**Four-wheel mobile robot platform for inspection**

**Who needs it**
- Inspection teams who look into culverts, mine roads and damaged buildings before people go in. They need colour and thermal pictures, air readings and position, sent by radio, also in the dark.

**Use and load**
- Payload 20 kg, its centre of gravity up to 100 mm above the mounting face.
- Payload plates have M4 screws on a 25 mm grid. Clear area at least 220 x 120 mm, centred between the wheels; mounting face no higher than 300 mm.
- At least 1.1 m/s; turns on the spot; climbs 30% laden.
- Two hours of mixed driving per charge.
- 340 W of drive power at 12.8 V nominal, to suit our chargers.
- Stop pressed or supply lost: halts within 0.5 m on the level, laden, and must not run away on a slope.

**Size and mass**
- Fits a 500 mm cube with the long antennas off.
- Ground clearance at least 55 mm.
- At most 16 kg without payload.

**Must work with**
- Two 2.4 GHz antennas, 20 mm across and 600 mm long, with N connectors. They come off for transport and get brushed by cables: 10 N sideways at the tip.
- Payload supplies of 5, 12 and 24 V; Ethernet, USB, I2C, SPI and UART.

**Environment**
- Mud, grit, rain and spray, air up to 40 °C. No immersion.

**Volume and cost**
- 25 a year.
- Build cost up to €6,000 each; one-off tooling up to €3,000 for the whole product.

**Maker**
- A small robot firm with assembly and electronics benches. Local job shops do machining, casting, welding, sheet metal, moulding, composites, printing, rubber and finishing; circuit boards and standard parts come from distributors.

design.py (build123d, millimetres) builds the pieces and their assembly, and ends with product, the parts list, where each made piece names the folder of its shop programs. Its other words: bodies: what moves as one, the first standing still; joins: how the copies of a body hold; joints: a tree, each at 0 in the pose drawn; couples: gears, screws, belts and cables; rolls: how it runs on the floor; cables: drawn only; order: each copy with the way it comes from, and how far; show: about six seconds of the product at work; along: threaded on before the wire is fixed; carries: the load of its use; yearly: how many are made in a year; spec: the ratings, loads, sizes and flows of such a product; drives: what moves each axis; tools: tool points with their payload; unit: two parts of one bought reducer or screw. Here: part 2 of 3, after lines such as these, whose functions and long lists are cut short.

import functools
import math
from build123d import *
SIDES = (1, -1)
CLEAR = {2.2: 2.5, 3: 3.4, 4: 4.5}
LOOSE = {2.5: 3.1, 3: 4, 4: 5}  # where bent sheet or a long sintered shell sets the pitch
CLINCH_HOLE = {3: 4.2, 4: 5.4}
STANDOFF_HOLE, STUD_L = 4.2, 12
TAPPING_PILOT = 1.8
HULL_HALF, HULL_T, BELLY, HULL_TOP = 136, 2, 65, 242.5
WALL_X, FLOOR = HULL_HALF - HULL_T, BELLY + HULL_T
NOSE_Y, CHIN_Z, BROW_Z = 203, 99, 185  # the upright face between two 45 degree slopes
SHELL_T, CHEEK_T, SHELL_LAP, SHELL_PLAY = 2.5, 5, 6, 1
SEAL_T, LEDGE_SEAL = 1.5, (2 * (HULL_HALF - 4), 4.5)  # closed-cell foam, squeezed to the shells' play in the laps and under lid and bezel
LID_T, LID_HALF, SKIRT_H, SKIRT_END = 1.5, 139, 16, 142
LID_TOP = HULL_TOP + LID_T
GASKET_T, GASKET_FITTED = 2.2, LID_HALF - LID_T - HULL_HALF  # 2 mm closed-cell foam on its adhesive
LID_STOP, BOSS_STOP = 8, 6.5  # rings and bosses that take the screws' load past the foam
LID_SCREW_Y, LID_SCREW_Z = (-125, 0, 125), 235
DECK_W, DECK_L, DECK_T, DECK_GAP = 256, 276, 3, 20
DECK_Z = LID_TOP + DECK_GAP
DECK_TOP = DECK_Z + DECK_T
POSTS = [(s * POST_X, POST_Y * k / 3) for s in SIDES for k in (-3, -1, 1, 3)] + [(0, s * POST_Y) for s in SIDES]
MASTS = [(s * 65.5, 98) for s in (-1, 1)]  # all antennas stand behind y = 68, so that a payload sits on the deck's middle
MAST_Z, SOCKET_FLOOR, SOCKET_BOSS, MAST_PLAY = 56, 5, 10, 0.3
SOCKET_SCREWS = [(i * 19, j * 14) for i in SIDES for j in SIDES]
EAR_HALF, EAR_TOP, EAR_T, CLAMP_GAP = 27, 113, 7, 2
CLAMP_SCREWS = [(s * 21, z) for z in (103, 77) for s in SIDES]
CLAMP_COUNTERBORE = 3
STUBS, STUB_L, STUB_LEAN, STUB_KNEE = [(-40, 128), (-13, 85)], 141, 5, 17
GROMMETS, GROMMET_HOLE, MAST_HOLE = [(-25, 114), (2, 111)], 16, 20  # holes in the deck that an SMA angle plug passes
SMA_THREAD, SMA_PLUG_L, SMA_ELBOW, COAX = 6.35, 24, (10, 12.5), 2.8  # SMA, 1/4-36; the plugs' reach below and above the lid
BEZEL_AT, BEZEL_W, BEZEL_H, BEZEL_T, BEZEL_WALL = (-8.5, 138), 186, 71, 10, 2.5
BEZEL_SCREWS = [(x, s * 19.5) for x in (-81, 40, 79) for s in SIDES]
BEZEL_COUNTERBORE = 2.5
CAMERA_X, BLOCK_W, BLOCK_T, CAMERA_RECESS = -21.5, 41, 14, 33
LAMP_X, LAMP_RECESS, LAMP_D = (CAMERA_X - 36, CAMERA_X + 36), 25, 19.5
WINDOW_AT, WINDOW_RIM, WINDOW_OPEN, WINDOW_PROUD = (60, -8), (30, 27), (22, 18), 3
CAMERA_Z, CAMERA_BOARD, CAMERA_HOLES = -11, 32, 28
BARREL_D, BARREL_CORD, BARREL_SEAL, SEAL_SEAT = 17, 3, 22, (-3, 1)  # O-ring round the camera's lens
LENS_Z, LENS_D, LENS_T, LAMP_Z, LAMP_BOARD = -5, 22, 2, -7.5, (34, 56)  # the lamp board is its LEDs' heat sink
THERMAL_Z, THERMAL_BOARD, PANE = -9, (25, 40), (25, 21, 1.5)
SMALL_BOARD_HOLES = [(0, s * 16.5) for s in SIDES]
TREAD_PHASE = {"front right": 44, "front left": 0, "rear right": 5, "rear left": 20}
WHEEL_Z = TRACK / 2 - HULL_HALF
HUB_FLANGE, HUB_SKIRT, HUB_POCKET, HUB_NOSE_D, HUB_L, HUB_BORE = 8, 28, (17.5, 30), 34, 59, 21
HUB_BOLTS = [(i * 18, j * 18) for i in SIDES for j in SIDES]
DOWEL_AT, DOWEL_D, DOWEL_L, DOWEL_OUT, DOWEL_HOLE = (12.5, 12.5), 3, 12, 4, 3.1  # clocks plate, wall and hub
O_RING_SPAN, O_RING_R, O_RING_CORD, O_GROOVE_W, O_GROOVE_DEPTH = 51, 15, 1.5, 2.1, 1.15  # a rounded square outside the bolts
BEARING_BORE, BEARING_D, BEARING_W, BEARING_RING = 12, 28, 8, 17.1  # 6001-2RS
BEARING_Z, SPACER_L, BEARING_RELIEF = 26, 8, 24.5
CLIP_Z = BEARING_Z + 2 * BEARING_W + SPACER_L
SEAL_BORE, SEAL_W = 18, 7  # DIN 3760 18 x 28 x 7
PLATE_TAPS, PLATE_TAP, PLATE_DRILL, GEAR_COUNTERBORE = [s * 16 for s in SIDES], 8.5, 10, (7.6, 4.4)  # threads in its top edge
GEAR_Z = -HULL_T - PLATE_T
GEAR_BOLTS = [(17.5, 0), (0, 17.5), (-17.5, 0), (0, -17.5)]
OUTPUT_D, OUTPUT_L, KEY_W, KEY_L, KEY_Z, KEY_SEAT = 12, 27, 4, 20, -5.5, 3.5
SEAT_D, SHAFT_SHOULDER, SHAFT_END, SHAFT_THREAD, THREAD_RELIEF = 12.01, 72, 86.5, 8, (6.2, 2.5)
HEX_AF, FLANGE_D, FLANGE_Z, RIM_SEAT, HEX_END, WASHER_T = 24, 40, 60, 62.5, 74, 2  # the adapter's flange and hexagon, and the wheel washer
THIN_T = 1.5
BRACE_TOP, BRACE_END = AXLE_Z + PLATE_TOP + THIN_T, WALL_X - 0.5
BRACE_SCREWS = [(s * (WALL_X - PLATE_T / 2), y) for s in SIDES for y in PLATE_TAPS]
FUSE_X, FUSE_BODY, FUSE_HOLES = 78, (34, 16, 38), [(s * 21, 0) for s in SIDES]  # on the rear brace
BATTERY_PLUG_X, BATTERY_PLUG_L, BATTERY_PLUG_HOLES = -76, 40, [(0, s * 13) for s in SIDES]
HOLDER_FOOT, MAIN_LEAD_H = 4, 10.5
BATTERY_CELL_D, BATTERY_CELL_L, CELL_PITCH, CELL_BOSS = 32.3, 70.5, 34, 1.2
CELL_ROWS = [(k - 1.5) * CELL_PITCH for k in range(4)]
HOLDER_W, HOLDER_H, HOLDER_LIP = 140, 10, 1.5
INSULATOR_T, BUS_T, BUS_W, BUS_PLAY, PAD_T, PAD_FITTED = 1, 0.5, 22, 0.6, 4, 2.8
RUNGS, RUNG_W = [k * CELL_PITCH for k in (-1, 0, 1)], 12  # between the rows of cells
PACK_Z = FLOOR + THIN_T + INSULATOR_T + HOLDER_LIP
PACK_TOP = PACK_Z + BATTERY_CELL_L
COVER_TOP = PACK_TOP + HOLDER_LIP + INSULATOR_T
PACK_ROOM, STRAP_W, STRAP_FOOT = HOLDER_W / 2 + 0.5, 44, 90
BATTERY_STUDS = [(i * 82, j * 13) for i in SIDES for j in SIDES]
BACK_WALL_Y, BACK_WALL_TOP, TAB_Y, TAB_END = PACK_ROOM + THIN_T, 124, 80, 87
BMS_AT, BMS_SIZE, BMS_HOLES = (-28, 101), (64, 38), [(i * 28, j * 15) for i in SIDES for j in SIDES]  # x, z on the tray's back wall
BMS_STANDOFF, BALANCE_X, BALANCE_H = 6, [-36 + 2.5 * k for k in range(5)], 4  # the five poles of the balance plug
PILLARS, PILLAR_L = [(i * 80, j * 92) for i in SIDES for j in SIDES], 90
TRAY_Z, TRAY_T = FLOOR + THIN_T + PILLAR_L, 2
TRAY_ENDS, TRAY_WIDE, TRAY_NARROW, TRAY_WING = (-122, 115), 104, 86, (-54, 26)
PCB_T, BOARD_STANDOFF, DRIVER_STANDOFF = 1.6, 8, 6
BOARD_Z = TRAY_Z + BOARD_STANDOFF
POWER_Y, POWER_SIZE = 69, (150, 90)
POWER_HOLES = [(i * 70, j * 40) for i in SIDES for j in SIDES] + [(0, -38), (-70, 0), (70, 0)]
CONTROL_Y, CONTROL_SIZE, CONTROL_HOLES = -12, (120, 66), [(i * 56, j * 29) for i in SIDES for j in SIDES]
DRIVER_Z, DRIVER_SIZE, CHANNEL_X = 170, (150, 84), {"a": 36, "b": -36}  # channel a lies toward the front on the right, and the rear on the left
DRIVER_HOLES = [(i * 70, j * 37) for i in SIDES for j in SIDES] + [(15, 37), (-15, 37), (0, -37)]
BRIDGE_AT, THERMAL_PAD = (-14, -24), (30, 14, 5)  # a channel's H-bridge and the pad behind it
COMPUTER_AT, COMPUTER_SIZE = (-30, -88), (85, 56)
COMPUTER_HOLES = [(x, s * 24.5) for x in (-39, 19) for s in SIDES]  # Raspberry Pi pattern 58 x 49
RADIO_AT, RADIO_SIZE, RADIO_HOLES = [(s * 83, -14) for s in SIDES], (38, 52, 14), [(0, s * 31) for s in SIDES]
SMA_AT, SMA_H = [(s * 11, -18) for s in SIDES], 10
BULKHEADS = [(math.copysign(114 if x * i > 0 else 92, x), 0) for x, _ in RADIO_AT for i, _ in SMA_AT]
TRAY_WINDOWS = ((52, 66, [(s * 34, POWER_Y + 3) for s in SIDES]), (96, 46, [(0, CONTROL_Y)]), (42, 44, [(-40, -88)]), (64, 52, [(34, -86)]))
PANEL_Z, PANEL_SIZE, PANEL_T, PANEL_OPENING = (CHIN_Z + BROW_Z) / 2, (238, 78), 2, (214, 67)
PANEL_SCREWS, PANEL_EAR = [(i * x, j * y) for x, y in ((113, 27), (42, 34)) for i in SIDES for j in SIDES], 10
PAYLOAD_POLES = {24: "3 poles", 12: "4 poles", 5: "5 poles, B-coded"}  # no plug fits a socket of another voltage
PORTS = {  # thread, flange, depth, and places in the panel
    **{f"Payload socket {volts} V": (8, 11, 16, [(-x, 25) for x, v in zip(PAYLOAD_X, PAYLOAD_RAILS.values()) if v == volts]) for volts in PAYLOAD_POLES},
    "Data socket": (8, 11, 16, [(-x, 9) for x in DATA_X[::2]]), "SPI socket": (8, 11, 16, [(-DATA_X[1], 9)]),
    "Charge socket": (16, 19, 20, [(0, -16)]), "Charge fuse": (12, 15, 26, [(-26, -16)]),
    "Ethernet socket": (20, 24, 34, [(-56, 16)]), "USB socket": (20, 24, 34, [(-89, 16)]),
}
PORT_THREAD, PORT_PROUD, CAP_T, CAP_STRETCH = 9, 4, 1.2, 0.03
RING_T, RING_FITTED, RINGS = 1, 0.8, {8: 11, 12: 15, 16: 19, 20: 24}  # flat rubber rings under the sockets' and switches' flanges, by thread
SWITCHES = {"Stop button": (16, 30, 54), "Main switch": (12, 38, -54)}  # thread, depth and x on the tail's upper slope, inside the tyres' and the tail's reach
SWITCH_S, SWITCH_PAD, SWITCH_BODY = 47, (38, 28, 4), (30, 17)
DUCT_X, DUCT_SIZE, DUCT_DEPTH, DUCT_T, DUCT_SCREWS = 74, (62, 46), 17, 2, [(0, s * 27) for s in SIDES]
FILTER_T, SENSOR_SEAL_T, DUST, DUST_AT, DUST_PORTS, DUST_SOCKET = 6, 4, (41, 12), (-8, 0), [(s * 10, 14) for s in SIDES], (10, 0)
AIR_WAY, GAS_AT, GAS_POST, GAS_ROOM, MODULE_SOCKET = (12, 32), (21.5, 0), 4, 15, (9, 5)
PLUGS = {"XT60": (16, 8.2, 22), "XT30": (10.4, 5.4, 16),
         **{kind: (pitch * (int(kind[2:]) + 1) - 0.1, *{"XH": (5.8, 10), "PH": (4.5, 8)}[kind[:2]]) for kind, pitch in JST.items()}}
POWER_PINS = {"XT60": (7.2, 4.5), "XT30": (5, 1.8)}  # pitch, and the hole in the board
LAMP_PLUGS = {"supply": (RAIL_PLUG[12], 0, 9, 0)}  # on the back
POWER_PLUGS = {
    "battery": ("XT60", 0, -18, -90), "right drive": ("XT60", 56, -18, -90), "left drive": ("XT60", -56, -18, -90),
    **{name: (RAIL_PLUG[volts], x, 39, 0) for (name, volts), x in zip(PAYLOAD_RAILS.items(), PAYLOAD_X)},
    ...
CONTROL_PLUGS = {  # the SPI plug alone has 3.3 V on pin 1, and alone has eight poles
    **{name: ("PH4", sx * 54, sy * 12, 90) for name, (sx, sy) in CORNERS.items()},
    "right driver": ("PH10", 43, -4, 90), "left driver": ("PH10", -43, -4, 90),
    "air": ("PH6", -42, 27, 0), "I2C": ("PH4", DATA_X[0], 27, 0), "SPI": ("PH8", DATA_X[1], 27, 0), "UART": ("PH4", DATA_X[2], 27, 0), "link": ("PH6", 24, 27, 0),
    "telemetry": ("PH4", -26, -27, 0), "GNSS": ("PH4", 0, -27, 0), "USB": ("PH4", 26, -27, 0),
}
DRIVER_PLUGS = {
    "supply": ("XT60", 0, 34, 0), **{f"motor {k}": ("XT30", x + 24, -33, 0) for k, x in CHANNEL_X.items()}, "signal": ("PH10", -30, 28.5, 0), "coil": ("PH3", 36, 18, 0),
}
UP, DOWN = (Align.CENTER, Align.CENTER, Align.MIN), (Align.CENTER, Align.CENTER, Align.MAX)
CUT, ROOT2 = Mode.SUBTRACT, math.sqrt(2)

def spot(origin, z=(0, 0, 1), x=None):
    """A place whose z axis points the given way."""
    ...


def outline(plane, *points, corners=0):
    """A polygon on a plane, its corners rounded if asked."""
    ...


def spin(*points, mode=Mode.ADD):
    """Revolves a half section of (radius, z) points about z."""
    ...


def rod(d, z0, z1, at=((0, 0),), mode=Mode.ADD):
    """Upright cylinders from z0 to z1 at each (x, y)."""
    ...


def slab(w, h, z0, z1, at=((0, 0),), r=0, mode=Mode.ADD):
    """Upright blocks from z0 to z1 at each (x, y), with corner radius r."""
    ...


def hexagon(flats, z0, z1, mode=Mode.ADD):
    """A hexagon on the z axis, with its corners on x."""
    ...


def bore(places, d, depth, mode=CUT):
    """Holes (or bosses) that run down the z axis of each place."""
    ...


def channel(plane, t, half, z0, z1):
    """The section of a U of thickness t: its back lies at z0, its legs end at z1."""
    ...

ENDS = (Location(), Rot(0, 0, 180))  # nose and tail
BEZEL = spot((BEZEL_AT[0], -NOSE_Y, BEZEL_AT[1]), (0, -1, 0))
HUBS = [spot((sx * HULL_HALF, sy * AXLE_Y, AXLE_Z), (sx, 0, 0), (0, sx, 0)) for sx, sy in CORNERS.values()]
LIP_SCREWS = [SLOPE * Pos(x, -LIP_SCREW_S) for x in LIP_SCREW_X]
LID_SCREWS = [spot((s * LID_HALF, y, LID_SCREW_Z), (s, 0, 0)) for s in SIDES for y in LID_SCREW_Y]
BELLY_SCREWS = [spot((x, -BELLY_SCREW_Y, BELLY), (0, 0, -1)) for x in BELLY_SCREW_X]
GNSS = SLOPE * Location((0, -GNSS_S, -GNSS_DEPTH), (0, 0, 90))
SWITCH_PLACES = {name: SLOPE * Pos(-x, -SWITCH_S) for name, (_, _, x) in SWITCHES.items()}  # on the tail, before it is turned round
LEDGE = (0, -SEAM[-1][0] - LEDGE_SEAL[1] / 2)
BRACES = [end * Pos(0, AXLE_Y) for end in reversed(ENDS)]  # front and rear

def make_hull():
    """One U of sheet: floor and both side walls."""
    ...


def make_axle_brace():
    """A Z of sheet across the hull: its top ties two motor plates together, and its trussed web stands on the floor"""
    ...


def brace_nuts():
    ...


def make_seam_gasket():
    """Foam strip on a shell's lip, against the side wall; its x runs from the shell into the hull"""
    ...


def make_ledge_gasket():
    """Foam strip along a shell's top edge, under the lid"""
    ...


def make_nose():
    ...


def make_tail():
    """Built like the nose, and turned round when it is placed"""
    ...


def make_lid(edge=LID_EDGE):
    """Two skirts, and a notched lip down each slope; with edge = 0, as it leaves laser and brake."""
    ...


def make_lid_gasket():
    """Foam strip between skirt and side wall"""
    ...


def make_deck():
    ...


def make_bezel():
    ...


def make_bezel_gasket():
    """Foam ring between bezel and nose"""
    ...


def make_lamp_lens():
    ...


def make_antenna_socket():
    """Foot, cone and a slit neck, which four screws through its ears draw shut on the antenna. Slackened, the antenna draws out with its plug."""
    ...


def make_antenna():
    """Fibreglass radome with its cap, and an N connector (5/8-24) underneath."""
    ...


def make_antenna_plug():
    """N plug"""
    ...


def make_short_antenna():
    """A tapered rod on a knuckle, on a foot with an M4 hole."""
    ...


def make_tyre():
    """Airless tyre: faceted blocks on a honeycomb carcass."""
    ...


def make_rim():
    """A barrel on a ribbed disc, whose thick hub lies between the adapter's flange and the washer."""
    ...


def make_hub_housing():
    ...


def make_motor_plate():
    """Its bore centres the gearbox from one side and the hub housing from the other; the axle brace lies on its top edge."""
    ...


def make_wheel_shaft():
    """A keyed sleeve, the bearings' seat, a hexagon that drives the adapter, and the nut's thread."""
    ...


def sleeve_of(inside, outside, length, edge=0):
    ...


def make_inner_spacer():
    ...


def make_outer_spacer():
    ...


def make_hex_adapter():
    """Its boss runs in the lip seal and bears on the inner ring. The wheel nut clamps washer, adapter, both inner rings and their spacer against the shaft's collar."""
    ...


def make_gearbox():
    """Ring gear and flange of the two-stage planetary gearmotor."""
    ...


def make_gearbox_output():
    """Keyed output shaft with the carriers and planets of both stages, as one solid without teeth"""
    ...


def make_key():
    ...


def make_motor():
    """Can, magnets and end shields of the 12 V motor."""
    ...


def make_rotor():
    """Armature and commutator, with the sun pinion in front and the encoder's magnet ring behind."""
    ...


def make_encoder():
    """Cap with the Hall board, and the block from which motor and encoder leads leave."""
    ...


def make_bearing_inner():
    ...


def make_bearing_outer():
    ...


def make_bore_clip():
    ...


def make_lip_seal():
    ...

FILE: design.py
def make_o_ring():
    """As it lies in the hub's groove."""
    with BuildSketch() as course:
        RectangleRounded(O_RING_SPAN, O_RING_SPAN, O_RING_R)
    with BuildPart() as ring:
        with BuildSketch(Plane.XZ):
            with Locations((O_RING_SPAN / 2, 0)):
                Circle(O_RING_CORD / 2)
        sweep(path=course.wire())
    return ring.part


def make_dowel():
    with BuildPart() as pin:
        rod(DOWEL_D, 0, DOWEL_L)
        chamfer(pin.edges().filter_by(GeomType.CIRCLE), 0.3)
    return pin.part


# ---------------------------------------------------------------- battery
def make_battery_cell():
    """The flat bottom of the can is minus, the button plus."""
    with BuildPart() as cell:
        rod(BATTERY_CELL_D, 0, BATTERY_CELL_L - CELL_BOSS)
        rod(14, BATTERY_CELL_L - CELL_BOSS, BATTERY_CELL_L)
    return cell.part


def make_cell_holder():
    """The strips lie in its channels, flat on can bottoms and buttons alike: the rows that show their buttons have shallower pockets."""
    buttons, bottoms = ([(x, y) for x in CELL_ROWS[k::2] for y in CELL_ROWS] for k in (0, 1))
    with BuildPart() as holder:
        slab(HOLDER_W, HOLDER_W, 0, HOLDER_H, r=HOLDER_W / 2 - CELL_ROWS[-1])
        rod(BATTERY_CELL_D + 0.6, HOLDER_LIP, HOLDER_H, bottoms, CUT)
        rod(BATTERY_CELL_D + 0.6, HOLDER_LIP + CELL_BOSS, HOLDER_H, buttons, CUT)
        rod(18, 0, HOLDER_H, buttons, CUT)
        rod(11, 0, HOLDER_H, [(x, y) for x in RUNGS for y in RUNGS], CUT)
        slab(BUS_W + BUS_PLAY, HOLDER_W, 0, HOLDER_LIP, [(x, 0) for x in CELL_ROWS], mode=CUT)
        slab(3 * CELL_PITCH, RUNG_W + BUS_PLAY, 0, HOLDER_LIP, [(0, y) for y in RUNGS], mode=CUT)
    return holder.part


def make_cell_bridge():
    """Joins two rows of cells in series; the balance wire is soldered to a rung."""
    with BuildPart() as bridge:
        slab(BUS_W, 3 * CELL_PITCH + BUS_W, 0, BUS_T, [(s * CELL_PITCH / 2, 0) for s in SIDES], r=4)
        slab(CELL_PITCH, RUNG_W, 0, BUS_T, [(0, y) for y in RUNGS])
    return bridge.part


def make_terminal_strip():
    """Joins an end row in parallel; its tab takes the pack's lead."""
    start = CELL_ROWS[0] - BUS_W / 2
    with BuildPart() as strip:
        slab(BUS_W, TAB_END - start, 0, BUS_T, [(0, (TAB_END + start) / 2)], r=4)
    return strip.part


def make_pack_insulator():
    with BuildPart() as sheet:
        slab(HOLDER_W - 3, HOLDER_W - 3, 0, INSULATOR_T, r=10)
    return sheet.part


def make_pack_cover():
    """A hard sheet over all live copper and both tabs; it lies on the holder's lips, clear of the strips, and takes the strap's load."""
    with BuildPart() as sheet:
        slab(HOLDER_W, HOLDER_W, 0, INSULATOR_T, r=HOLDER_W / 2 - CELL_ROWS[-1])
        slab(BUS_W + 6, TAB_END, 0, INSULATOR_T, [(x, TAB_END / 2) for x in (CELL_ROWS[0], CELL_ROWS[-1])], r=3)
    return sheet.part


def make_pack_pad():
    with BuildPart() as pad:
        slab(HOLDER_W - 6, STRAP_W, 0, PAD_T, r=2)
    return pad.part


BACK_WALL = spot((0, BACK_WALL_Y, 0), (0, 1, 0), (-1, 0, 0))  # seen from behind: its x is -x, its y is z
BMS = BACK_WALL * Pos(-BMS_AT[0], BMS_AT[1], BMS_STANDOFF - THIN_T)
BMS_STANDOFFS = [BMS * Pos(x, y, -BMS_STANDOFF) for x, y in BMS_HOLES]
FUSE, BATTERY_PLUG = (BRACES[1] * Pos(x, 0, BRACE_TOP) for x in (FUSE_X, BATTERY_PLUG_X))


def make_battery_tray():
    """Floor with a low front wall, and a high back wall for the protection board."""
    with BuildPart() as tray:
        extrude(channel(Plane.YZ, THIN_T, BACK_WALL_Y, FLOOR, BACK_WALL_TOP), HOLDER_W / 2, both=True)
        slab(HOLDER_W, 10, FLOOR + 16, BACK_WALL_TOP, [(0, -BACK_WALL_Y)], mode=CUT)
        slab(2 * STRAP_FOOT, STRAP_W, FLOOR, FLOOR + THIN_T, r=3)
        slab(40, 100, FLOOR, FLOOR + THIN_T, [(s * 28, 0) for s in SIDES], r=8, mode=CUT)
        rod(CLEAR[4], FLOOR, FLOOR + THIN_T, BATTERY_STUDS, CUT)
        bore([p * Pos(Z=THIN_T) for p in BMS_STANDOFFS], STANDOFF_HOLE, THIN_T)
    return tray.part


def make_battery_strap():
    """A top hat that presses the pack down through its foam pad and the cover."""
    foot, top, leg = FLOOR + THIN_T, COVER_TOP + PAD_FITTED + THIN_T, PACK_ROOM + THIN_T
    split = (foot + top) / 2
    with BuildPart() as strap:
        extrude(channel(Plane.XZ, THIN_T, leg, top, split), STRAP_W / 2, both=True)
        for s in SIDES:
            extrude(channel(Plane.XZ.move(Pos(s * (PACK_ROOM + 30), 0)), THIN_T, 30, foot, split), STRAP_W / 2, both=True)
        slab(2 * STRAP_FOOT, STRAP_W, foot, top, r=3, mode=Mode.INTERSECT)
        rod(LOOSE[4], foot, foot + THIN_T, BATTERY_STUDS, CUT)
    return strap.part


def make_protection_board():
    """Board with a heat spreader, and its terminals and the five-pole balance plug along the top edge."""
    with BuildPart() as board:
        slab(*BMS_SIZE, 0, PCB_T, r=2)
        slab(BMS_SIZE[0] - 16, BMS_SIZE[1], PCB_T, 9)
        slab(15, 2 * BALANCE_H, PCB_T, 7.4, [(BMS_AT[0] - BALANCE_X[2], BMS_SIZE[1] / 2)])
        rod(3.2, 0, PCB_T, BMS_HOLES, CUT)
    return board.part


def make_fuse_holder():
    """It stands behind the electronics tray, and its fuse pulls out upward."""
    with BuildPart() as holder:
        slab(50, 14, 0, HOLDER_FOOT, r=3)
        slab(*FUSE_BODY[:2], 0, FUSE_BODY[2], r=2)
        rod(CLEAR[3], 0, HOLDER_FOOT, FUSE_HOLES, CUT)
    return holder.part


def make_battery_plug():
    w, h, _ = PLUGS["XT60"]
    with BuildPart() as plug:
        slab(14, 34, 0, HOLDER_FOOT, r=3)
        slab(14, w, HOLDER_FOOT, MAIN_LEAD_H)
        slab(BATTERY_PLUG_L, w, MAIN_LEAD_H - h / 2, MAIN_LEAD_H + h / 2, r=1)
        rod(CLEAR[3], 0, HOLDER_FOOT, BATTERY_PLUG_HOLES, CUT)
    return plug.part


def make_thermistor():
    """Bedded on a cell's wall; the cell's axis is z."""
    r = BATTERY_CELL_D / 2
    with BuildPart() as bead:
        slab(8, 3, -2, 2, [(0, r + 0.8)], r=0.5)
        rod(BATTERY_CELL_D, -2, 2, mode=CUT)
    return bead.part


# ---------------------------------------------------------------- electronics
POWER, CONTROL = Pos(0, POWER_Y, BOARD_Z), Pos(0, CONTROL_Y, BOARD_Z)
COMPUTER = Pos(*COMPUTER_AT, BOARD_Z)
RADIOS = [Pos(x, y, TRAY_Z + TRAY_T) for x, y in RADIO_AT]
DRIVERS = [spot((s * (HULL_HALF - DRIVER_STANDOFF), 0, DRIVER_Z), (-s, 0, 0), (0, -s, 0)) for s in SIDES]
DRIVER_STANDOFFS = [board * Pos(x, y, -DRIVER_STANDOFF) for board in DRIVERS for x, y in DRIVER_HOLES]
BOARD_HOLES = [board * Pos(p) for board, holes in ((POWER, POWER_HOLES), (CONTROL, CONTROL_HOLES)) for p in holes]
COMPUTER_SCREWS = [COMPUTER * Pos(p) for p in COMPUTER_HOLES]
RADIO_SCREWS = [radio * Pos(p) for radio in RADIOS for p in RADIO_HOLES]
LAMPS = [BEZEL * Pos(x, 0, LAMP_Z - PCB_T) for x in LAMP_X]
CAMERA, THERMAL = BEZEL * Pos(CAMERA_X, 0, CAMERA_Z), BEZEL * Pos(*WINDOW_AT, THERMAL_Z)
PANEL = spot((0, NOSE_Y + GASKET_FITTED, PANEL_Z), (0, 1, 0), (-1, 0, 0))
DUCT = PANEL * Pos(DUCT_X, 0)
USB_PORTS = {"thermal": (-19, 4), "radio": (-19, 12.5), "payload": (-1, 4), "controller": (-1, 12.5)}  # y and height on the computer
ETHERNET_PORT, PORT_FACE, PLUG_OUT, POWER_PORT_X = (18, 7), COMPUTER_SIZE[0] / 2 + 2.5, 20, -31


def make_electronics_tray():
    half = [(TRAY_NARROW, TRAY_ENDS[0]), (TRAY_NARROW, TRAY_WING[0]), *[(TRAY_WIDE, y) for y in TRAY_WING], (TRAY_NARROW, TRAY_WING[1]), (TRAY_NARROW, TRAY_ENDS[1])]
    with BuildPart() as tray:
        extrude(outline(Plane.XY, *half, *[(-x, y) for x, y in reversed(half)], corners=4), TRAY_T)
        for w, h, places in TRAY_WINDOWS:
            slab(w, h, 0, TRAY_T, places, r=6, mode=CUT)
        rod(CLEAR[4], 0, TRAY_T, PILLARS, CUT)
        rod(STANDOFF_HOLE, 0, TRAY_T, [(p.position.X, p.position.Y) for p in BOARD_HOLES + COMPUTER_SCREWS + RADIO_SCREWS], CUT)
    return tray.part


def bare_board(size, holes, d, plugs=()):
    with BuildPart() as board:
        slab(*size, 0, PCB_T, r=2)
        rod(d, 0, PCB_T, holes, CUT)
        for kind, x, y, turn in plugs:
            if kind in POWER_PINS:
                pitch, hole = POWER_PINS[kind]
                bore([Location((x, y, PCB_T), (0, 0, turn)) * Pos(s * pitch / 2, 0) for s in SIDES], hole, PCB_T)
    return board.part


def make_power_board():
    return bare_board(POWER_SIZE, POWER_HOLES, 3.2, POWER_PLUGS.values())


def make_controller_board():
    return bare_board(CONTROL_SIZE, CONTROL_HOLES, 3.2)


def make_driver_board():
    return bare_board(DRIVER_SIZE, DRIVER_HOLES, 3.2, DRIVER_PLUGS.values())


def make_lamp_board():
    return bare_board(LAMP_BOARD, SMALL_BOARD_HOLES, 2.7)


def make_thermal_pad():
    with BuildPart() as pad:
        slab(*THERMAL_PAD[:2], 0, THERMAL_PAD[2], r=2)
    return pad.part


def make_connector(kind):
    """A board header with its keyed plug pushed home. Pin 1 lies toward -x: on an XT plug it is minus, at the chamfered end."""
    w, d, h = PLUGS[kind]
    with BuildPart() as connector:
        keyed = [(w / 2, -d / 2), (w / 2, d / 2), (d / 4 - w / 2, d / 2), (-w / 2, d / 4), (-w / 2, -d / 4), (d / 4 - w / 2, -d / 2)]
        extrude(outline(Plane.XY, *keyed), 0.7 * h)
        slab(w - 1.4, d - 1.2, 0.7 * h, h)
        if kind in POWER_PINS:
            pitch, hole = POWER_PINS[kind]
            rod(hole - 0.2, -PCB_T - 1, 0, [(s * pitch / 2, 0) for s in SIDES])
    return connector.part


def make_computer():
    """Single-board computer with its heat sink, four USB ports, Ethernet, USB-C inlet and camera socket."""
    with BuildPart() as computer:
        add(bare_board(COMPUTER_SIZE, COMPUTER_HOLES, 2.7))
        slab(30, 28, PCB_T, PCB_T + 3, [(-14, 2)])
        slab(30, 1.5, PCB_T + 3, PCB_T + 11, [(-14, 2 + 4.4 * k) for k in range(-3, 4)])
        slab(17, 14.5, PCB_T, PCB_T + 16.5, [(PORT_FACE - 8.5, y) for y in (-19, -1)])
        slab(21, 16, PCB_T, PCB_T + 13.5, [(PORT_FACE - 10.5, ETHERNET_PORT[0])])
        slab(51, 5, PCB_T, PCB_T + 8.5, [(-10, 24.5)])
        slab(3, 21, PCB_T, PCB_T + 5.5, [(4, -16.5)])
        slab(10.5, 8, PCB_T, PCB_T + 4.5, [(POWER_PORT_X, -25)])
        for y, z in USB_PORTS.values():
            slab(9, 12, PCB_T + z - 2.25, PCB_T + z + 2.25, [(PORT_FACE - 4.5, y)], mode=CUT)
        slab(9, 11.7, PCB_T + ETHERNET_PORT[1] - 4, PCB_T + ETHERNET_PORT[1] + 4, [(PORT_FACE - 4.5, ETHERNET_PORT[0])], mode=CUT)
        slab(8.3, 6, PCB_T + 1, PCB_T + 3.5, [(POWER_PORT_X, -26)], mode=CUT)
    return computer.part


def make_data_plug(nose, depth, grip):
    """A USB or RJ45 plug: its nose lies below z = 0."""
    with BuildPart() as plug:
        slab(*nose, -depth, 0)
        slab(*grip, 0, PLUG_OUT, r=1.5)
    return plug.part


def make_radio():
    """Flanged radio module with two upright SMA sockets and their plugs."""
    w, length, h = RADIO_SIZE
    with BuildPart() as radio:
        slab(w, length, 0, h, r=2)
        slab(16, length + 18, 0, 2, r=3)
        rod(8, h, h + SMA_H, SMA_AT)
        rod(CLEAR[3], 0, 2, RADIO_HOLES, CUT)
    return radio.part


def make_camera():
    """1080p board camera with an M12 x 0.5 lens in its holder; the board's front face is z = 0."""
    holes, front = [(i * CAMERA_HOLES / 2, j * CAMERA_HOLES / 2) for i in SIDES for j in SIDES], BLOCK_T - 2 - CAMERA_Z
    with BuildPart() as camera:
        slab(CAMERA_BOARD, CAMERA_BOARD, -PCB_T, 0, r=2)
        slab(18, 4, -PCB_T - 4, -PCB_T)
        rod(2.4, -PCB_T, 0, holes, CUT)
        slab(20, 20, 0, 7, r=1)
        spin((0, 7), (BARREL_D / 2, 7), (BARREL_D / 2, front - 0.6), (BARREL_D / 2 - 0.6, front), (7, front), (3.5, front - 1.5), (2, front - 0.9), (0, front - 0.7))
    return camera.part


def make_lens_seal():
    with BuildPart() as ring:
        Torus((BARREL_D + BARREL_CORD) / 2, BARREL_CORD / 2)
    return ring.part


def small_module(size, chip, chip_h):
    """A bought board with a sensor on its front (z = 0) and a socket behind."""
    with BuildPart() as module:
        slab(*size, -PCB_T, 0, r=2)
        slab(*chip, 0, chip_h, r=1)
        slab(*MODULE_SOCKET, -PCB_T - 6, -PCB_T)
        rod(2.4, -PCB_T, 0, SMALL_BOARD_HOLES, CUT)
    return module.part


def make_thermal_camera():
    return small_module(THERMAL_BOARD, (12, 12), 7)


def make_satellite_receiver():
    return small_module((28, 40), (25, 25), 4)


def make_gas_sensor():
    return small_module((12, 40), (4, 4), 1.2)


def make_thermal_window():
    with BuildPart() as pane:
        slab(*PANE[:2], 0, PANE[2])
    return pane.part


def make_dust_sensor():
    """Inlet and outlet in its face, and a socket behind."""
    with BuildPart() as sensor:
        slab(DUST[0], DUST[0], 0, DUST[1], r=1.5)
        slab(12, 3, DUST[1] - 3, DUST[1], DUST_PORTS, mode=CUT)
        slab(*MODULE_SOCKET, -DUCT_T, 0, [DUST_SOCKET])
    return sensor.part


# ---------------------------------------------------------------- rear panel
def make_rear_panel():
    with BuildPart() as panel:
        slab(*PANEL_SIZE, 0, PANEL_T, r=6)
        rod(LOOSE[3], 0, PANEL_T, PANEL_SCREWS, CUT)
        rod(CLEAR[3], 0, PANEL_T, [(DUCT_X + x, y) for x, y in DUCT_SCREWS], CUT)
        for d, _, _, places in PORTS.values():
            rod(d + 0.3, 0, PANEL_T, places, CUT)
        with BuildSketch():  # a field of vents each for the dust sensor's inlet and outlet, below its ports, and one for the gas sensor
            with Locations(*[(DUCT_X + DUST_AT[0] + x, -6) for x, _ in DUST_PORTS]), GridLocations(0, 6, 1, 4):
                SlotOverall(AIR_WAY[0] - 2, 3)
            with Locations((DUCT_X + GAS_AT[0], 0)), GridLocations(0, 6, 1, 6):
                SlotOverall(GAS_ROOM - 5, 3)
        extrude(amount=PANEL_T, mode=CUT)
    return panel.part


def make_panel_gasket():
    """Seals the panel against the tail, and the air duct against the panel."""
    left, right = -PANEL_OPENING[0] / 2, DUCT_X - DUCT_SIZE[0] / 2 - DUCT_T
    with BuildPart() as gasket:
        slab(*PANEL_SIZE, 0, GASKET_T, r=6)
        with BuildSketch():
            with Locations(((left + right) / 2, 0)):
                RectangleRounded(right - left, PANEL_OPENING[1], 3)
            with Locations((DUCT_X, 0)):
                RectangleRounded(DUCT_SIZE[0] - 2 * DUCT_T, DUCT_SIZE[1] - 2 * DUCT_T, 1)
            with Locations(*PANEL_SCREWS):
                Circle(PANEL_EAR / 2, mode=CUT)
        extrude(amount=GASKET_T, mode=CUT)
        rod(BOSS_STOP, 0, GASKET_T, PANEL_SCREWS + [(DUCT_X + x, y) for x, y in DUCT_SCREWS], CUT)
    return gasket.part


def make_air_duct():
    """A box behind the vents that keeps outside air apart from the hull's, with a room for each sensor; their sockets stand through its floor in silicone."""
    w, h = DUCT_SIZE
    floor, dust_room = DUCT_T - DUCT_DEPTH, DUST[0] + 0.6
    posts = [(GAS_AT[0] + x, y) for x, y in SMALL_BOARD_HOLES]
    with BuildPart() as duct:
        slab(w + 2, h, -DUCT_DEPTH, -GASKET_FITTED, r=3)
        slab(9, 2 * DUCT_SCREWS[0][1] + 8, -8, -GASKET_FITTED, r=3)
        rod(BOSS_STOP, -8, 0, DUCT_SCREWS)
        slab(dust_room, dust_room, floor, 0, [DUST_AT], r=1, mode=CUT)
        slab(GAS_ROOM - 2, h - 2 * DUCT_T, floor, 0, [GAS_AT], r=1, mode=CUT)
        slab(GAS_ROOM, h - 2 * DUCT_T, -FILTER_T, 0, [GAS_AT], r=1, mode=CUT)
        rod(5.5, -DUCT_DEPTH - 1, floor + GAS_POST, posts)
        rod(TAPPING_PILOT, floor - 1.6, floor + GAS_POST, posts, CUT)
        rod(4, -8, 0, DUCT_SCREWS, CUT)
        slab(*[size + 0.6 for size in MODULE_SOCKET], -DUCT_DEPTH, floor, [GAS_AT, (DUST_AT[0] + DUST_SOCKET[0], DUST_SOCKET[1])], mode=CUT)
    return duct.part


def make_air_filter():
    """Open-cell foam that keeps grit off the gas sensor."""
    with BuildPart() as foam:
        slab(GAS_ROOM, DUCT_SIZE[1] - 2 * DUCT_T, 0, FILTER_T, r=1)
    return foam.part


def make_sensor_seal():
    """Closed-cell foam that holds the dust sensor down, and gives its inlet and its outlet a free way each to their own vents."""
    with BuildPart() as foam:
        slab(DUST[0], DUST[0], 0, SENSOR_SEAL_T, r=1.5)
        slab(*AIR_WAY, 0, SENSOR_SEAL_T, [(x, 0) for x, _ in DUST_PORTS], r=1, mode=CUT)
    return foam.part

def make_panel_socket(name, *mouth):
    """A round panel socket: flange on z = 0, threaded body behind it, and a mouth for the plug; its contacts are left out"""
    d, flange, depth, _ = PORTS[name]
    with BuildPart() as socket:
        rod(flange, 0, PORT_PROUD)
        chamfer(socket.edges().sort_by(Axis.Z)[-1], 0.6)
        rod(d, -PORT_THREAD, 0)
        rod(d - 2, -depth, -PORT_THREAD)
        if len(mouth) == 1:
            rod(*mouth, PORT_PROUD - 7, PORT_PROUD, mode=CUT)
            rod(mouth[0] - 2.5, PORT_PROUD - 7, PORT_PROUD - 1)
        else:
            slab(*mouth, PORT_PROUD - 10, PORT_PROUD, mode=CUT)
    return socket.part


def make_socket_cap(name):
    """A rubber cap, stretched over the socket's flange; it pulls off by hand."""
    flange = PORTS[name][1]
    with BuildPart() as cap:
        rod(flange + 2 * CAP_T, 0.5, PORT_PROUD + CAP_T)
        fillet(cap.edges().sort_by(Axis.Z)[-1], 1)
        rod(flange * (1 - CAP_STRETCH), 0.5, PORT_PROUD, mode=CUT)
    return cap.part


def make_charge_fuse():
    """Panel holder for a 5 x 20 fuse, with a slotted cap."""
    d, flange, depth, _ = PORTS["Charge fuse"]
    with BuildPart() as holder:
        rod(flange, 0, 2)
        rod(d - 1, -depth, 5)
        rod(d, -PORT_THREAD, 0)
        slab(d, 1.2, 3.5, 5, mode=CUT)
    return holder.part


def make_stop_button():
    d, depth, _ = SWITCHES["Stop button"]
    with BuildPart() as button:
        spin((0, -depth), (d / 2 - 1, -depth), (d / 2 - 1, -PORT_THREAD), (d / 2, -PORT_THREAD), (d / 2, 0), (10, 0), (10, 4), (7, 4),
             (7, 9), (15, 9), (15, 14), (11, 17.5), (0, 18))
    return button.part


def make_main_switch():
    """Heavy toggle switch with screw terminals; its shoulder lies on the wall's inner face, z = 0."""
    d, depth, _ = SWITCHES["Main switch"]
    with BuildPart() as switch:
        slab(*SWITCH_BODY, -depth, 0, r=1.5)
        rod(d, 0, 9)
        with Locations(Location((0, 0, 7), (0, 12, 0))):
            Cone(1.6, 2.4, 12, align=UP)
    return switch.part


def make_bulkhead():
    """SMA jack to jack; its flange lies on the lid, z = 0, with an O-ring in it."""
    with BuildPart() as jack:
        rod(SMA_THREAD, -11, 8)
        chamfer(jack.edges().filter_by(GeomType.CIRCLE), 0.4)
        hexagon(11, 0, 2)
    return jack.part


def make_sma_plug():
    """The straight plug under a bulkhead."""
    with BuildPart() as plug:
        hexagon(8, -14, -6)
        rod(5, -SMA_PLUG_L, -14)
        rod(SMA_THREAD, -11, -6, mode=CUT)
    return plug.part


def make_sma_angle_plug():
    """The plug on top of a bulkhead; its lead leaves toward +y."""
    reach, high = SMA_ELBOW
    with BuildPart() as plug:
        hexagon(8, 3, high - 3)
        slab(6, 6, high - 3, high + 3)
        bore([spot((0, reach, high), (0, 1, 0))], 4.5, reach, Mode.ADD)
        rod(SMA_THREAD, 3, 8, mode=CUT)
    return plug.part


def make_grommet():
    with BuildPart() as grommet:
        r = GROMMET_HOLE / 2
        spin((r - 1.2, -1), (r + 1.5, -1), (r + 1.5, 0), (r, 0), (r, DECK_T), (r + 1.5, DECK_T), (r + 1.5, DECK_T + 1), (r - 1.2, DECK_T + 1))
    return grommet.part


# ---------------------------------------------------------------- standard parts
def screw(head, d, length):
    """Origin in the middle of the face that bears, or of a sunk head's flat top; the shank points to -z."""
    size = {"cap": {2.5: (4.5, 2.5, 2), 3: (5.5, 3, 2.5), 4: (7, 4, 3)}, "button": {3: (5.7, 1.65, 2), 4: (7.6, 2.2, 2.5)},
            "sunk": {4: (8.96, 2.48, 2.5)}, "tapping": {2.2: (4.2, 1.8, 1.3)}}
    across, high, key = size[head][d]
    r, rim = d / 2, across / 2
    tip = [(0, -length), (0.2, -length), (r, 0.8 * d - length)] if head == "tapping" else [(0, -length), (0.76 * r, -length), (r, 0.12 * d - length)]
    crown = {"cap": [(r, 0), (rim, 0), (rim, 0.9 * high), (0.9 * rim, high), (0, high)], "sunk": [(r, -high), (rim, 0), (0, 0)],
             "button": [(r, 0), (rim, 0), (rim, 0.15 * high), (0.78 * rim, 0.65 * high), (0.45 * rim, high), (0, high)],
             "tapping": [(r, 0), (rim, 0), (rim, 0.6 * high), (0.67 * rim, high), (0, high)]}[head]
    with BuildPart() as part:
        spin(*tip, *crown)
        hexagon(key, crown[-1][1] - 0.55 * high, crown[-1][1], CUT)
    return part.part


def nut(d, flats, high, collar=0):
    """A hexagon nut or standoff on z = 0, with a collar for a nylon insert."""
    with BuildPart() as part:
        hexagon(flats, 0, high)
        if collar:
            spin((0, high), (0.47 * flats, high), (0.4 * flats, high + collar), (0, high + collar))
        rod(d, 0, high + collar, mode=CUT)
    return part.part


def insert(d, length):
    with BuildPart() as part:
        rod(d + 1, -length, 0)
        rod(d, -length, 0, mode=CUT)
    return part.part


def clinch_nut(d):
    across, high = {3: (6.3, 1.5), 4: (7.9, 2)}[d]
    with BuildPart() as part:
        rod(across, 0, high)
        rod(CLINCH_HOLE[d], -0.9, 0)
        rod(d, -0.9, high, mode=CUT)
    return part.part


def make_stud():
    with BuildPart() as stud:
        rod(4, 0, STUD_L)
        chamfer(stud.edges().sort_by(Axis.Z)[-1], 0.48)
    return stud.part


# ---------------------------------------------------------------- places
FLIP = Rot(X=180)
CELL_PLACES = [Pos(x, y, PACK_Z) if k % 2 else Pos(x, y, PACK_TOP) * FLIP for k, x in enumerate(CELL_ROWS) for y in CELL_ROWS]
BOARDS = {  # copy: place, connectors
    "Power board-1": (POWER, POWER_PLUGS), "Controller board-1": (CONTROL, CONTROL_PLUGS),
    "Driver board-1": (DRIVERS[0], DRIVER_PLUGS), "Driver board-2": (DRIVERS[1], DRIVER_PLUGS),
    "Lamp board-1": (LAMPS[0] * Pos(Z=PCB_T) * FLIP, LAMP_PLUGS), "Lamp board-2": (LAMPS[1] * Pos(Z=PCB_T) * FLIP, LAMP_PLUGS),
}
CONNECTORS = {kind: [(board, place * Location((x, y, PCB_T), (0, 0, turn))) for board, (place, plugs) in BOARDS.items()
                     for k, x, y, turn in plugs.values() if k == kind] for kind in PLUGS}
USB_PLUGS = {name: COMPUTER * spot((PORT_FACE, y, PCB_T + z), (1, 0, 0)) for name, (y, z) in USB_PORTS.items()}
ETHERNET_PLUG = COMPUTER * spot((PORT_FACE, ETHERNET_PORT[0], PCB_T + ETHERNET_PORT[1]), (1, 0, 0))
INLET_PLUG = COMPUTER * spot((POWER_PORT_X, -29, PCB_T + 2.25), (0, -1, 0))
PORT_PLACES = {name: [PANEL * Pos(x, y, PANEL_T + RING_FITTED) for x, y in places] for name, (*_, places) in PORTS.items()}
PAYLOAD_PORTS = [p for volts in PAYLOAD_POLES for p in PORT_PLACES[f"Payload socket {volts} V"]]
M8_PORTS = PAYLOAD_PORTS + PORT_PLACES["Data socket"] + PORT_PLACES["SPI socket"]
M20_PORTS = PORT_PLACES["USB socket"] + PORT_PLACES["Ethernet socket"]
STOP, SWITCH_NUT = (ENDS[1] * place * Pos(Z=RING_FITTED) for place in SWITCH_PLACES.values())
UNDER_PAD = Pos(Z=-SWITCH_PAD[2] - RING_FITTED)
SWITCH = SWITCH_NUT * UNDER_PAD
BULKHEAD_PLACES = [Pos(x, y, LID_TOP) for x, y in BULKHEADS]
BEHIND_PANEL = Pos(Z=-PANEL_T - RING_FITTED) * FLIP
GAS = DUCT * Pos(*GAS_AT, DUCT_T - DUCT_DEPTH + GAS_POST + PCB_T)
DUST_SENSOR = DUCT * Pos(*DUST_AT, DUCT_T - DUCT_DEPTH)
SOCKETS = [Pos(x, y, DECK_TOP) for x, y in MASTS]
CLAMP_PLACES = [socket * spot((x, CLAMP_COUNTERBORE - EAR_T, z), (0, -1, 0)) for socket in SOCKETS for x, z in CLAMP_SCREWS]
THERMISTOR = Pos(CELL_ROWS[1], CELL_ROWS[-1], BACK_WALL_TOP + 3.5)
LENS_SCREWS = ([CAMERA * Pos(i * CAMERA_HOLES / 2, j * CAMERA_HOLES / 2, -PCB_T) * FLIP for i in SIDES for j in SIDES]
               + [board * Pos(x, y, z) * FLIP for board, z in ((LAMPS[0], 0), (LAMPS[1], 0), (THERMAL, -PCB_T)) for x, y in SMALL_BOARD_HOLES])

if __name__ == "__main__":
    piece = functools.cache(lambda make, *sizes: make(*sizes))
    cap, button, sunk, tapping = (functools.partial(piece, screw, head) for head in ("cap", "button", "sunk", "tapping"))
    assembly = Compound(children=[
        Location() * make_hull(),  # Hull-1
        *[Pos(x, y, BELLY) * piece(make_stud) for x, y in BATTERY_STUDS + PILLARS],  # Floor stud
        *[p * piece(sleeve_of, 3, STANDOFF_HOLE, DRIVER_STANDOFF) for p in DRIVER_STANDOFFS + BMS_STANDOFFS],  # Short standoff
        *[p * Pos(Z=WALL_X - LID_HALF) * FLIP * piece(clinch_nut, 4) for p in LID_SCREWS],  # Lid nut

        *[h * Pos(Z=GEAR_Z) * piece(make_motor_plate) for h in HUBS],  # Motor plate
        *[h * piece(make_gearbox) for h in HUBS],  # Gearbox
        *[h * piece(make_gearbox_output) for h in HUBS],  # Gearbox output
        *[h * piece(make_motor) for h in HUBS],  # Motor
        *[h * piece(make_rotor) for h in HUBS],  # Rotor
        *[h * piece(make_encoder) for h in HUBS],  # Encoder
        *[h * Pos(KEY_SEAT, 0, KEY_Z + KEY_L / 2) * piece(make_key) for h in HUBS],  # Key
        *[h * Pos(x, y, -HULL_T - GEAR_COUNTERBORE[1]) * cap(4, 10) for h in HUBS for x, y in GEAR_BOLTS],  # Gearbox screw
        *[h * Pos(*DOWEL_AT, DOWEL_OUT - DOWEL_L) * piece(make_dowel) for h in HUBS],  # Hub dowel
        *[h * piece(make_hub_housing) for h in HUBS],  # Hub housing
        *[h * Pos(x, y, HUB_FLANGE) * cap(4, 16) for h in HUBS for x, y in HUB_BOLTS],  # Hub screw
        *[h * Pos(Z=O_GROOVE_DEPTH / 2) * piece(make_o_ring) for h in HUBS],  # Hub O-ring
        *[h * Pos(Z=z) * piece(make_bearing_outer) for h in HUBS for z in (BEARING_Z, CLIP_Z - BEARING_W)],  # Bearing outer ring
        *[h * Pos(Z=z) * piece(make_bearing_inner) for h in HUBS for z in (BEARING_Z, CLIP_Z - BEARING_W)],  # Bearing inner ring
        *[h * Pos(Z=BEARING_Z + BEARING_W) * piece(make_outer_spacer) for h in HUBS],  # Outer spacer
        *[h * Pos(Z=BEARING_Z + BEARING_W) * piece(make_inner_spacer) for h in HUBS],  # Inner spacer
        *[h * Pos(Z=CLIP_Z) * piece(make_bore_clip) for h in HUBS],  # Bore circlip
        *[h * Pos(Z=HUB_L - SEAL_W) * piece(make_lip_seal) for h in HUBS],  # Lip seal
        *[h * piece(make_wheel_shaft) for h in HUBS],  # Wheel shaft
        *[h * piece(make_hex_adapter) for h in HUBS],  # Hex adapter
        *[h * piece(make_rim) for h in HUBS],  # Rim
        *[h * Location((0, 0, WHEEL_Z), (0, 0, turn)) * piece(make_tyre) for h, turn in zip(HUBS, TREAD_PHASE.values())],  # Tyre
        *[h * Pos(Z=HEX_END) * piece(sleeve_of, 8.4, FLANGE_D, WASHER_T) for h in HUBS],  # Wheel washer
        *[h * Pos(Z=HEX_END + WASHER_T) * piece(nut, SHAFT_THREAD, 13, 6.8, 2.4) for h in HUBS],  # Wheel nut

        *[p * piece(make_axle_brace) for p in BRACES],  # Axle brace
        *[p * Pos(x, y, BRACE_TOP) * button(3, 8) for p in BRACES for x, y in BRACE_SCREWS],  # Brace screw
        *[BRACES[1] * Pos(x, y, BRACE_TOP - THIN_T) * FLIP * piece(clinch_nut, 3) for x, y in brace_nuts()],  # Brace nut

        *[p * Pos(x + BRIDGE_AT[0], BRIDGE_AT[1], -(DRIVER_STANDOFF - HULL_T + THERMAL_PAD[2]) / 2) * piece(make_thermal_pad)
          for p in DRIVERS for x in CHANNEL_X.values()],  # Thermal pad
        *[p * piece(make_driver_board) for p in DRIVERS],  # Driver board
        *[p * Pos(Z=DRIVER_STANDOFF + PCB_T) * button(3, 6) for p in DRIVER_STANDOFFS],  # Driver screw

        Location() * make_battery_tray(),  # Battery tray-1
        Pos(Z=FLOOR + THIN_T) * make_pack_insulator(),  # Pack insulator-1
        *[p * piece(make_battery_cell) for p in CELL_PLACES],  # Cell
        *[p * piece(make_cell_holder) for p in (Pos(Z=PACK_Z - HOLDER_LIP), Pos(Z=PACK_TOP + HOLDER_LIP) * Rot(Y=180))],  # Cell holder
        *[Pos(x, 0, z) * piece(make_cell_bridge) for x, z in ((-CELL_PITCH, PACK_Z - BUS_T), (CELL_PITCH, PACK_Z - BUS_T), (0, PACK_TOP))],  # Cell bridge
        *[Pos(x, 0, PACK_TOP) * piece(make_terminal_strip) for x in (CELL_ROWS[0], CELL_ROWS[-1])],  # Terminal strip
        THERMISTOR * make_thermistor(),  # Thermistor-1
        Pos(Z=COVER_TOP - INSULATOR_T) * make_pack_cover(),  # Pack cover-1
        Pos(Z=COVER_TOP) * make_pack_pad(),  # Pack pad-1
        Location() * make_battery_strap(),  # Battery strap-1
        *[Pos(x, y, FLOOR + 2 * THIN_T) * piece(nut, 4, 7, 3.2, 1.8) for x, y in BATTERY_STUDS],  # Strap nut
        BMS * make_protection_board(),  # Protection board-1
        *[p * Pos(Z=BMS_STANDOFF + PCB_T) * button(3, 6) for p in BMS_STANDOFFS],  # Protection board screw
        FUSE * make_fuse_holder(),  # Fuse holder-1
        *[FUSE * Pos(x, y, HOLDER_FOOT) * button(3, 8) for x, y in FUSE_HOLES],  # Fuse screw
        BATTERY_PLUG * make_battery_plug(),  # Battery plug-1
        *[BATTERY_PLUG * Pos(x, y, HOLDER_FOOT) * button(3, 8) for x, y in BATTERY_PLUG_HOLES],  # Battery plug screw

        *[Pos(x, y, FLOOR + THIN_T) * piece(nut, 4, 7, PILLAR_L) for x, y in PILLARS],  # Pillar
        Pos(Z=TRAY_Z) * make_electronics_tray(),  # Electronics tray-1
        *[Pos(x, y, TRAY_Z + TRAY_T) * button(4, 10) for x, y in PILLARS],  # Tray screw
        *[p * Pos(Z=-BOARD_STANDOFF) * piece(sleeve_of, 3, STANDOFF_HOLE, BOARD_STANDOFF) for p in BOARD_HOLES],  # Board standoff
        POWER * make_power_board(),  # Power board-1
        CONTROL * make_controller_board(),  # Controller board-1
        *[p * Pos(Z=PCB_T) * button(3, 6) for p in BOARD_HOLES],  # Board screw
        *[p * Pos(Z=-BOARD_STANDOFF) * piece(sleeve_of, 2.5, STANDOFF_HOLE, BOARD_STANDOFF) for p in COMPUTER_SCREWS],  # Computer standoff
        COMPUTER * make_computer(),  # Computer-1
        *[p * Pos(Z=PCB_T) * cap(2.5, 6) for p in COMPUTER_SCREWS],  # Computer screw
        *[p * piece(make_data_plug, (12, 4.54), 9, (14, 7.5)) for p in USB_PLUGS.values()],  # USB plug
        ETHERNET_PLUG * make_data_plug((11.7, 8.04), 9, (13, 10)),  # Ethernet plug-1
        INLET_PLUG * make_data_plug((8.3, 2.54), 6, (11, 6)),  # USB-C plug-1
        RADIOS[0] * piece(make_radio),  # Data radio-1
        RADIOS[1] * piece(make_radio),  # Telemetry radio-1
        *[p * Pos(Z=-TRAY_T) * FLIP * piece(clinch_nut, 3) for p in RADIO_SCREWS],  # Radio nut
        *[p * Pos(Z=2) * button(3, 6) for p in RADIO_SCREWS],  # Radio screw
        *[p * piece(make_connector, "XT60") for _, p in CONNECTORS["XT60"]],  # XT60 connector
        *[p * piece(make_connector, "XT30") for _, p in CONNECTORS["XT30"]],  # XT30 connector
        *[p * piece(make_connector, "XH2") for _, p in CONNECTORS["XH2"]],  # XH2 connector
        *[p * piece(make_connector, "XH3") for _, p in CONNECTORS["XH3"]],  # XH3 connector
        *[p * piece(make_connector, "XH4") for _, p in CONNECTORS["XH4"]],  # XH4 connector
        *[p * piece(make_connector, "PH2") for _, p in CONNECTORS["PH2"]],  # PH2 connector
        *[p * piece(make_connector, "PH3") for _, p in CONNECTORS["PH3"]],  # PH3 connector
        *[p * piece(make_connector, "PH4") for _, p in CONNECTORS["PH4"]],  # PH4 connector
        *[p * piece(make_connector, "PH6") for _, p in CONNECTORS["PH6"]],  # PH6 connector
        *[p * piece(make_connector, "PH8") for _, p in CONNECTORS["PH8"]],  # PH8 connector
        *[p * piece(make_connector, "PH10") for _, p in CONNECTORS["PH10"]],  # PH10 connector

        ENDS[0] * make_nose(),  # Nose-1
        ENDS[1] * make_tail(),  # Tail-1
        *[end * p * Pos(Z=-HULL_T) * piece(insert, 3, 5) for end in ENDS for p in BELLY_SCREWS],  # Belly insert
        *[end * p * cap(3, 8) for end in ENDS for p in BELLY_SCREWS],  # Belly screw
        *[end * p * piece(insert, 3, 5) for end in ENDS for p in LIP_SCREWS],  # Lip insert
        *[end * spot((s * (WALL_X - SHELL_PLAY) - (s < 0) * SEAL_T, 0, 0), (1, 0, 0)) * piece(make_seam_gasket) for end in ENDS for s in SIDES],  # Seam gasket
        *[end * Pos(*LEDGE, HULL_TOP - SHELL_PLAY) * piece(make_ledge_gasket) for end in ENDS],  # Ledge gasket
        BEZEL * make_bezel(),  # Bezel-1
        BEZEL * Pos(Z=SHELL_PLAY - SEAL_T) * make_bezel_gasket(),  # Bezel gasket-1
        *[BEZEL * Pos(p) * piece(insert, 2.5, 4) for p in BEZEL_SCREWS],  # Bezel insert
        *[BEZEL * Pos(x, y, BEZEL_T - BEZEL_COUNTERBORE) * cap(2.5, 12) for x, y in BEZEL_SCREWS],  # Bezel screw
        CAMERA * make_camera(),  # Camera-1
        BEZEL * Pos(CAMERA_X, 0, SEAL_SEAT[1] - BARREL_CORD / 2) * make_lens_seal(),  # Lens seal-1
        *[BEZEL * Pos(x, 0, LENS_Z) * piece(make_lamp_lens) for x in LAMP_X],  # Lamp lens
        *[p * piece(make_lamp_board) for p in LAMPS],  # Lamp board
        BEZEL * Pos(WINDOW_AT) * make_thermal_window(),  # Thermal window-1
        THERMAL * make_thermal_camera(),  # Thermal camera-1
        *[p * tapping(2.2, 6.5) for p in LENS_SCREWS],  # Bezel board screw
        GNSS * make_satellite_receiver(),  # Satellite receiver-1
        *[GNSS * Pos(x, y, -PCB_T) * FLIP * tapping(2.2, 6.5) for x, y in SMALL_BOARD_HOLES],  # Receiver screw

        *[PANEL * Pos(p) * piece(insert, 3, 5) for p in PANEL_SCREWS],  # Panel insert
        PANEL * Pos(Z=-GASKET_T) * make_panel_gasket(),  # Panel gasket-1
        PANEL * make_rear_panel(),  # Rear panel-1
        *[PANEL * Pos(x, y, PANEL_T) * button(3, 8) for x, y in PANEL_SCREWS],  # Panel screw
        PORT_PLACES["Payload socket 24 V"][0] * make_panel_socket("Payload socket 24 V", 5.5),  # Payload socket 24 V-1
        *[p * piece(make_panel_socket, "Payload socket 12 V", 5.5) for p in PORT_PLACES["Payload socket 12 V"]],  # Payload socket 12 V
        *[p * piece(make_panel_socket, "Payload socket 5 V", 5.5) for p in PORT_PLACES["Payload socket 5 V"]],  # Payload socket 5 V
        *[p * piece(make_panel_socket, "Data socket", 5.5) for p in PORT_PLACES["Data socket"]],  # Data socket
        PORT_PLACES["SPI socket"][0] * make_panel_socket("SPI socket", 5.5),  # SPI socket-1
        PORT_PLACES["Charge socket"][0] * make_panel_socket("Charge socket", 12.5),  # Charge socket-1
        PORT_PLACES["USB socket"][0] * make_panel_socket("USB socket", 12.5, 5.1),  # USB socket-1
        PORT_PLACES["Ethernet socket"][0] * make_panel_socket("Ethernet socket", 11.9, 8.5),  # Ethernet socket-1
        PORT_PLACES["Charge fuse"][0] * make_charge_fuse(),  # Charge fuse-1
        STOP * make_stop_button(),  # Stop button-1
        SWITCH * make_main_switch(),  # Main switch-1
        *[p * piece(nut, 12, 15, 2.5) for p in (SWITCH_NUT, PORT_PLACES["Charge fuse"][0] * BEHIND_PANEL)],  # Socket nut M12
        *[p * BEHIND_PANEL * piece(nut, 8, 10, 2.5) for p in M8_PORTS],  # Socket nut M8
        *[p * piece(nut, 16, 19, 3) for p in (PORT_PLACES["Charge socket"][0] * BEHIND_PANEL, STOP * UNDER_PAD * FLIP)],  # Socket nut M16
        *[p * BEHIND_PANEL * piece(nut, 20, 23, 3) for p in M20_PORTS],  # Socket nut M20
        *[p * FLIP * piece(sleeve_of, 8, RINGS[8], RING_T) for p in M8_PORTS],  # Sealing ring M8
        *[p * FLIP * piece(sleeve_of, 12, RINGS[12], RING_T) for p in (PORT_PLACES["Charge fuse"][0], SWITCH_NUT)],  # Sealing ring M12
        *[p * FLIP * piece(sleeve_of, 16, RINGS[16], RING_T) for p in (PORT_PLACES["Charge socket"][0], STOP)],  # Sealing ring M16
        *[p * FLIP * piece(sleeve_of, 20, RINGS[20], RING_T) for p in M20_PORTS],  # Sealing ring M20
        *[p * piece(make_socket_cap, "Data socket") for p in M8_PORTS],  # Socket cap M8
        PORT_PLACES["Charge socket"][0] * make_socket_cap("Charge socket"),  # Socket cap M16-1
        *[p * piece(make_socket_cap, "USB socket") for p in M20_PORTS],  # Socket cap M20
        DUCT * make_air_duct(),  # Air duct-1
        *[DUCT * Pos(p) * piece(insert, 3, 5) for p in DUCT_SCREWS],  # Duct insert
        *[DUCT * Pos(x, y, PANEL_T) * button(3, 8) for x, y in DUCT_SCREWS],  # Duct screw
        DUST_SENSOR * make_dust_sensor(),  # Dust sensor-1
        GAS * make_gas_sensor(),  # Gas sensor-1
        *[GAS * Pos(p) * tapping(2.2, 6.5) for p in SMALL_BOARD_HOLES],  # Gas sensor screw
        DUCT * Pos(*GAS_AT, -FILTER_T) * make_air_filter(),  # Air filter-1
        DUCT * Pos(*DUST_AT, -SENSOR_SEAL_T) * make_sensor_seal(),  # Sensor seal-1

        Location() * make_lid(),  # Lid-1
        *[spot((s * (LID_HALF - LID_T), 0, LID_SCREW_Z), (-s, 0, 0)) * piece(make_lid_gasket) for s in SIDES],  # Lid gasket
        *[p * Pos(Z=HULL_HALF - LID_HALF) * piece(sleeve_of, 4.3, LID_STOP, GASKET_FITTED) for p in LID_SCREWS],  # Lid stop ring
        *[p * piece(sleeve_of, 4.3, 9, 0.8) for p in LID_SCREWS],  # Lid washer
        *[p * Pos(Z=0.8) * cap(4, 8) for p in LID_SCREWS],  # Lid screw
        *[end * p * Pos(Z=LID_T) * button(3, 6) for end in ENDS for p in LIP_SCREWS],  # Lip screw
        *[p * piece(make_bulkhead) for p in BULKHEAD_PLACES],  # SMA bulkhead
        *[p * Pos(Z=-LID_T) * FLIP * piece(nut, SMA_THREAD, 9.5, 2) for p in BULKHEAD_PLACES],  # SMA nut
        *[p * piece(make_sma_plug) for p in BULKHEAD_PLACES],  # SMA plug
        *[p * piece(make_sma_angle_plug) for p in BULKHEAD_PLACES],  # SMA angle plug
        *[Pos(x, y, LID_TOP) * piece(nut, 4, 8, DECK_GAP) for x, y in POSTS],  # Deck standoff
        *[Pos(x, y, HULL_TOP) * FLIP * button(4, 8) for x, y in POSTS],  # Standoff screw
        Pos(Z=DECK_Z) * make_deck(),  # Deck-1
        *[Pos(x, y, DECK_TOP) * sunk(4, 10) for x, y in POSTS],  # Deck screw
        *[Pos(x, y, DECK_Z) * piece(make_grommet) for x, y in GROMMETS],  # Grommet
        *[p * piece(make_antenna_socket) for p in SOCKETS],  # Antenna socket
        *[p * Pos(x, y, SOCKET_FLOOR) * cap(3, 8) for p in SOCKETS for x, y in SOCKET_SCREWS],  # Socket screw
        *[p * Pos(Z=CLAMP_COUNTERBORE - 2 * EAR_T) * FLIP * piece(insert, 4, 6) for p in CLAMP_PLACES],  # Clamp insert
        *[p * cap(4, 10) for p in CLAMP_PLACES[:2]],  # Bright clamp screw
        *[p * cap(4, 10) for p in CLAMP_PLACES[2:]],  # Clamp screw
        *[p * Pos(Z=MAST_Z) * piece(make_antenna) for p in SOCKETS],  # Antenna
        *[p * Pos(Z=MAST_Z) * piece(make_antenna_plug) for p in SOCKETS],  # Antenna plug
        *[Pos(x, y, DECK_TOP) * piece(make_short_antenna) for x, y in STUBS],  # Short antenna
        *[Pos(x, y, DECK_Z) * FLIP * button(4, 8) for x, y in STUBS],  # Short antenna screw
    ])


# ---------------------------------------------------------------- harness
def lead(d, colour, *corners):
    """A cable along straight runs between corner points, bent at over three diameters; many-core and flat cables are one round line"""
    points = [Vector(c) for c in corners]
    ways = [(b - a).normalized() for a, b in zip(points, points[1:])]
    through = [(points[0], ways[0])]
    for corner, before, after in zip(points[1:], ways, ways[1:]):
        back = 3.3 * d * math.tan(math.radians(before.get_angle(after)) / 2)
        through += [(corner - before * back, before), (corner + after * back, after)]
    through.append((points[-1], ways[-1]))
    return {"d": d, "finish": f"{colour} rubber", "through": [["frame", [round(v, 2) for v in p], [round(v, 3) for v in way]] for p, way in through]}


def mouth(board, name, pin=0):
    """Where a lead leaves a board's plug; pin is measured along the plug."""
    place, plugs = BOARDS[board]
    kind, x, y, turn = plugs[name]
    return (place * Location((x, y, PCB_T), (0, 0, turn)) * Pos(pin, 0, PLUGS[kind][2])).position
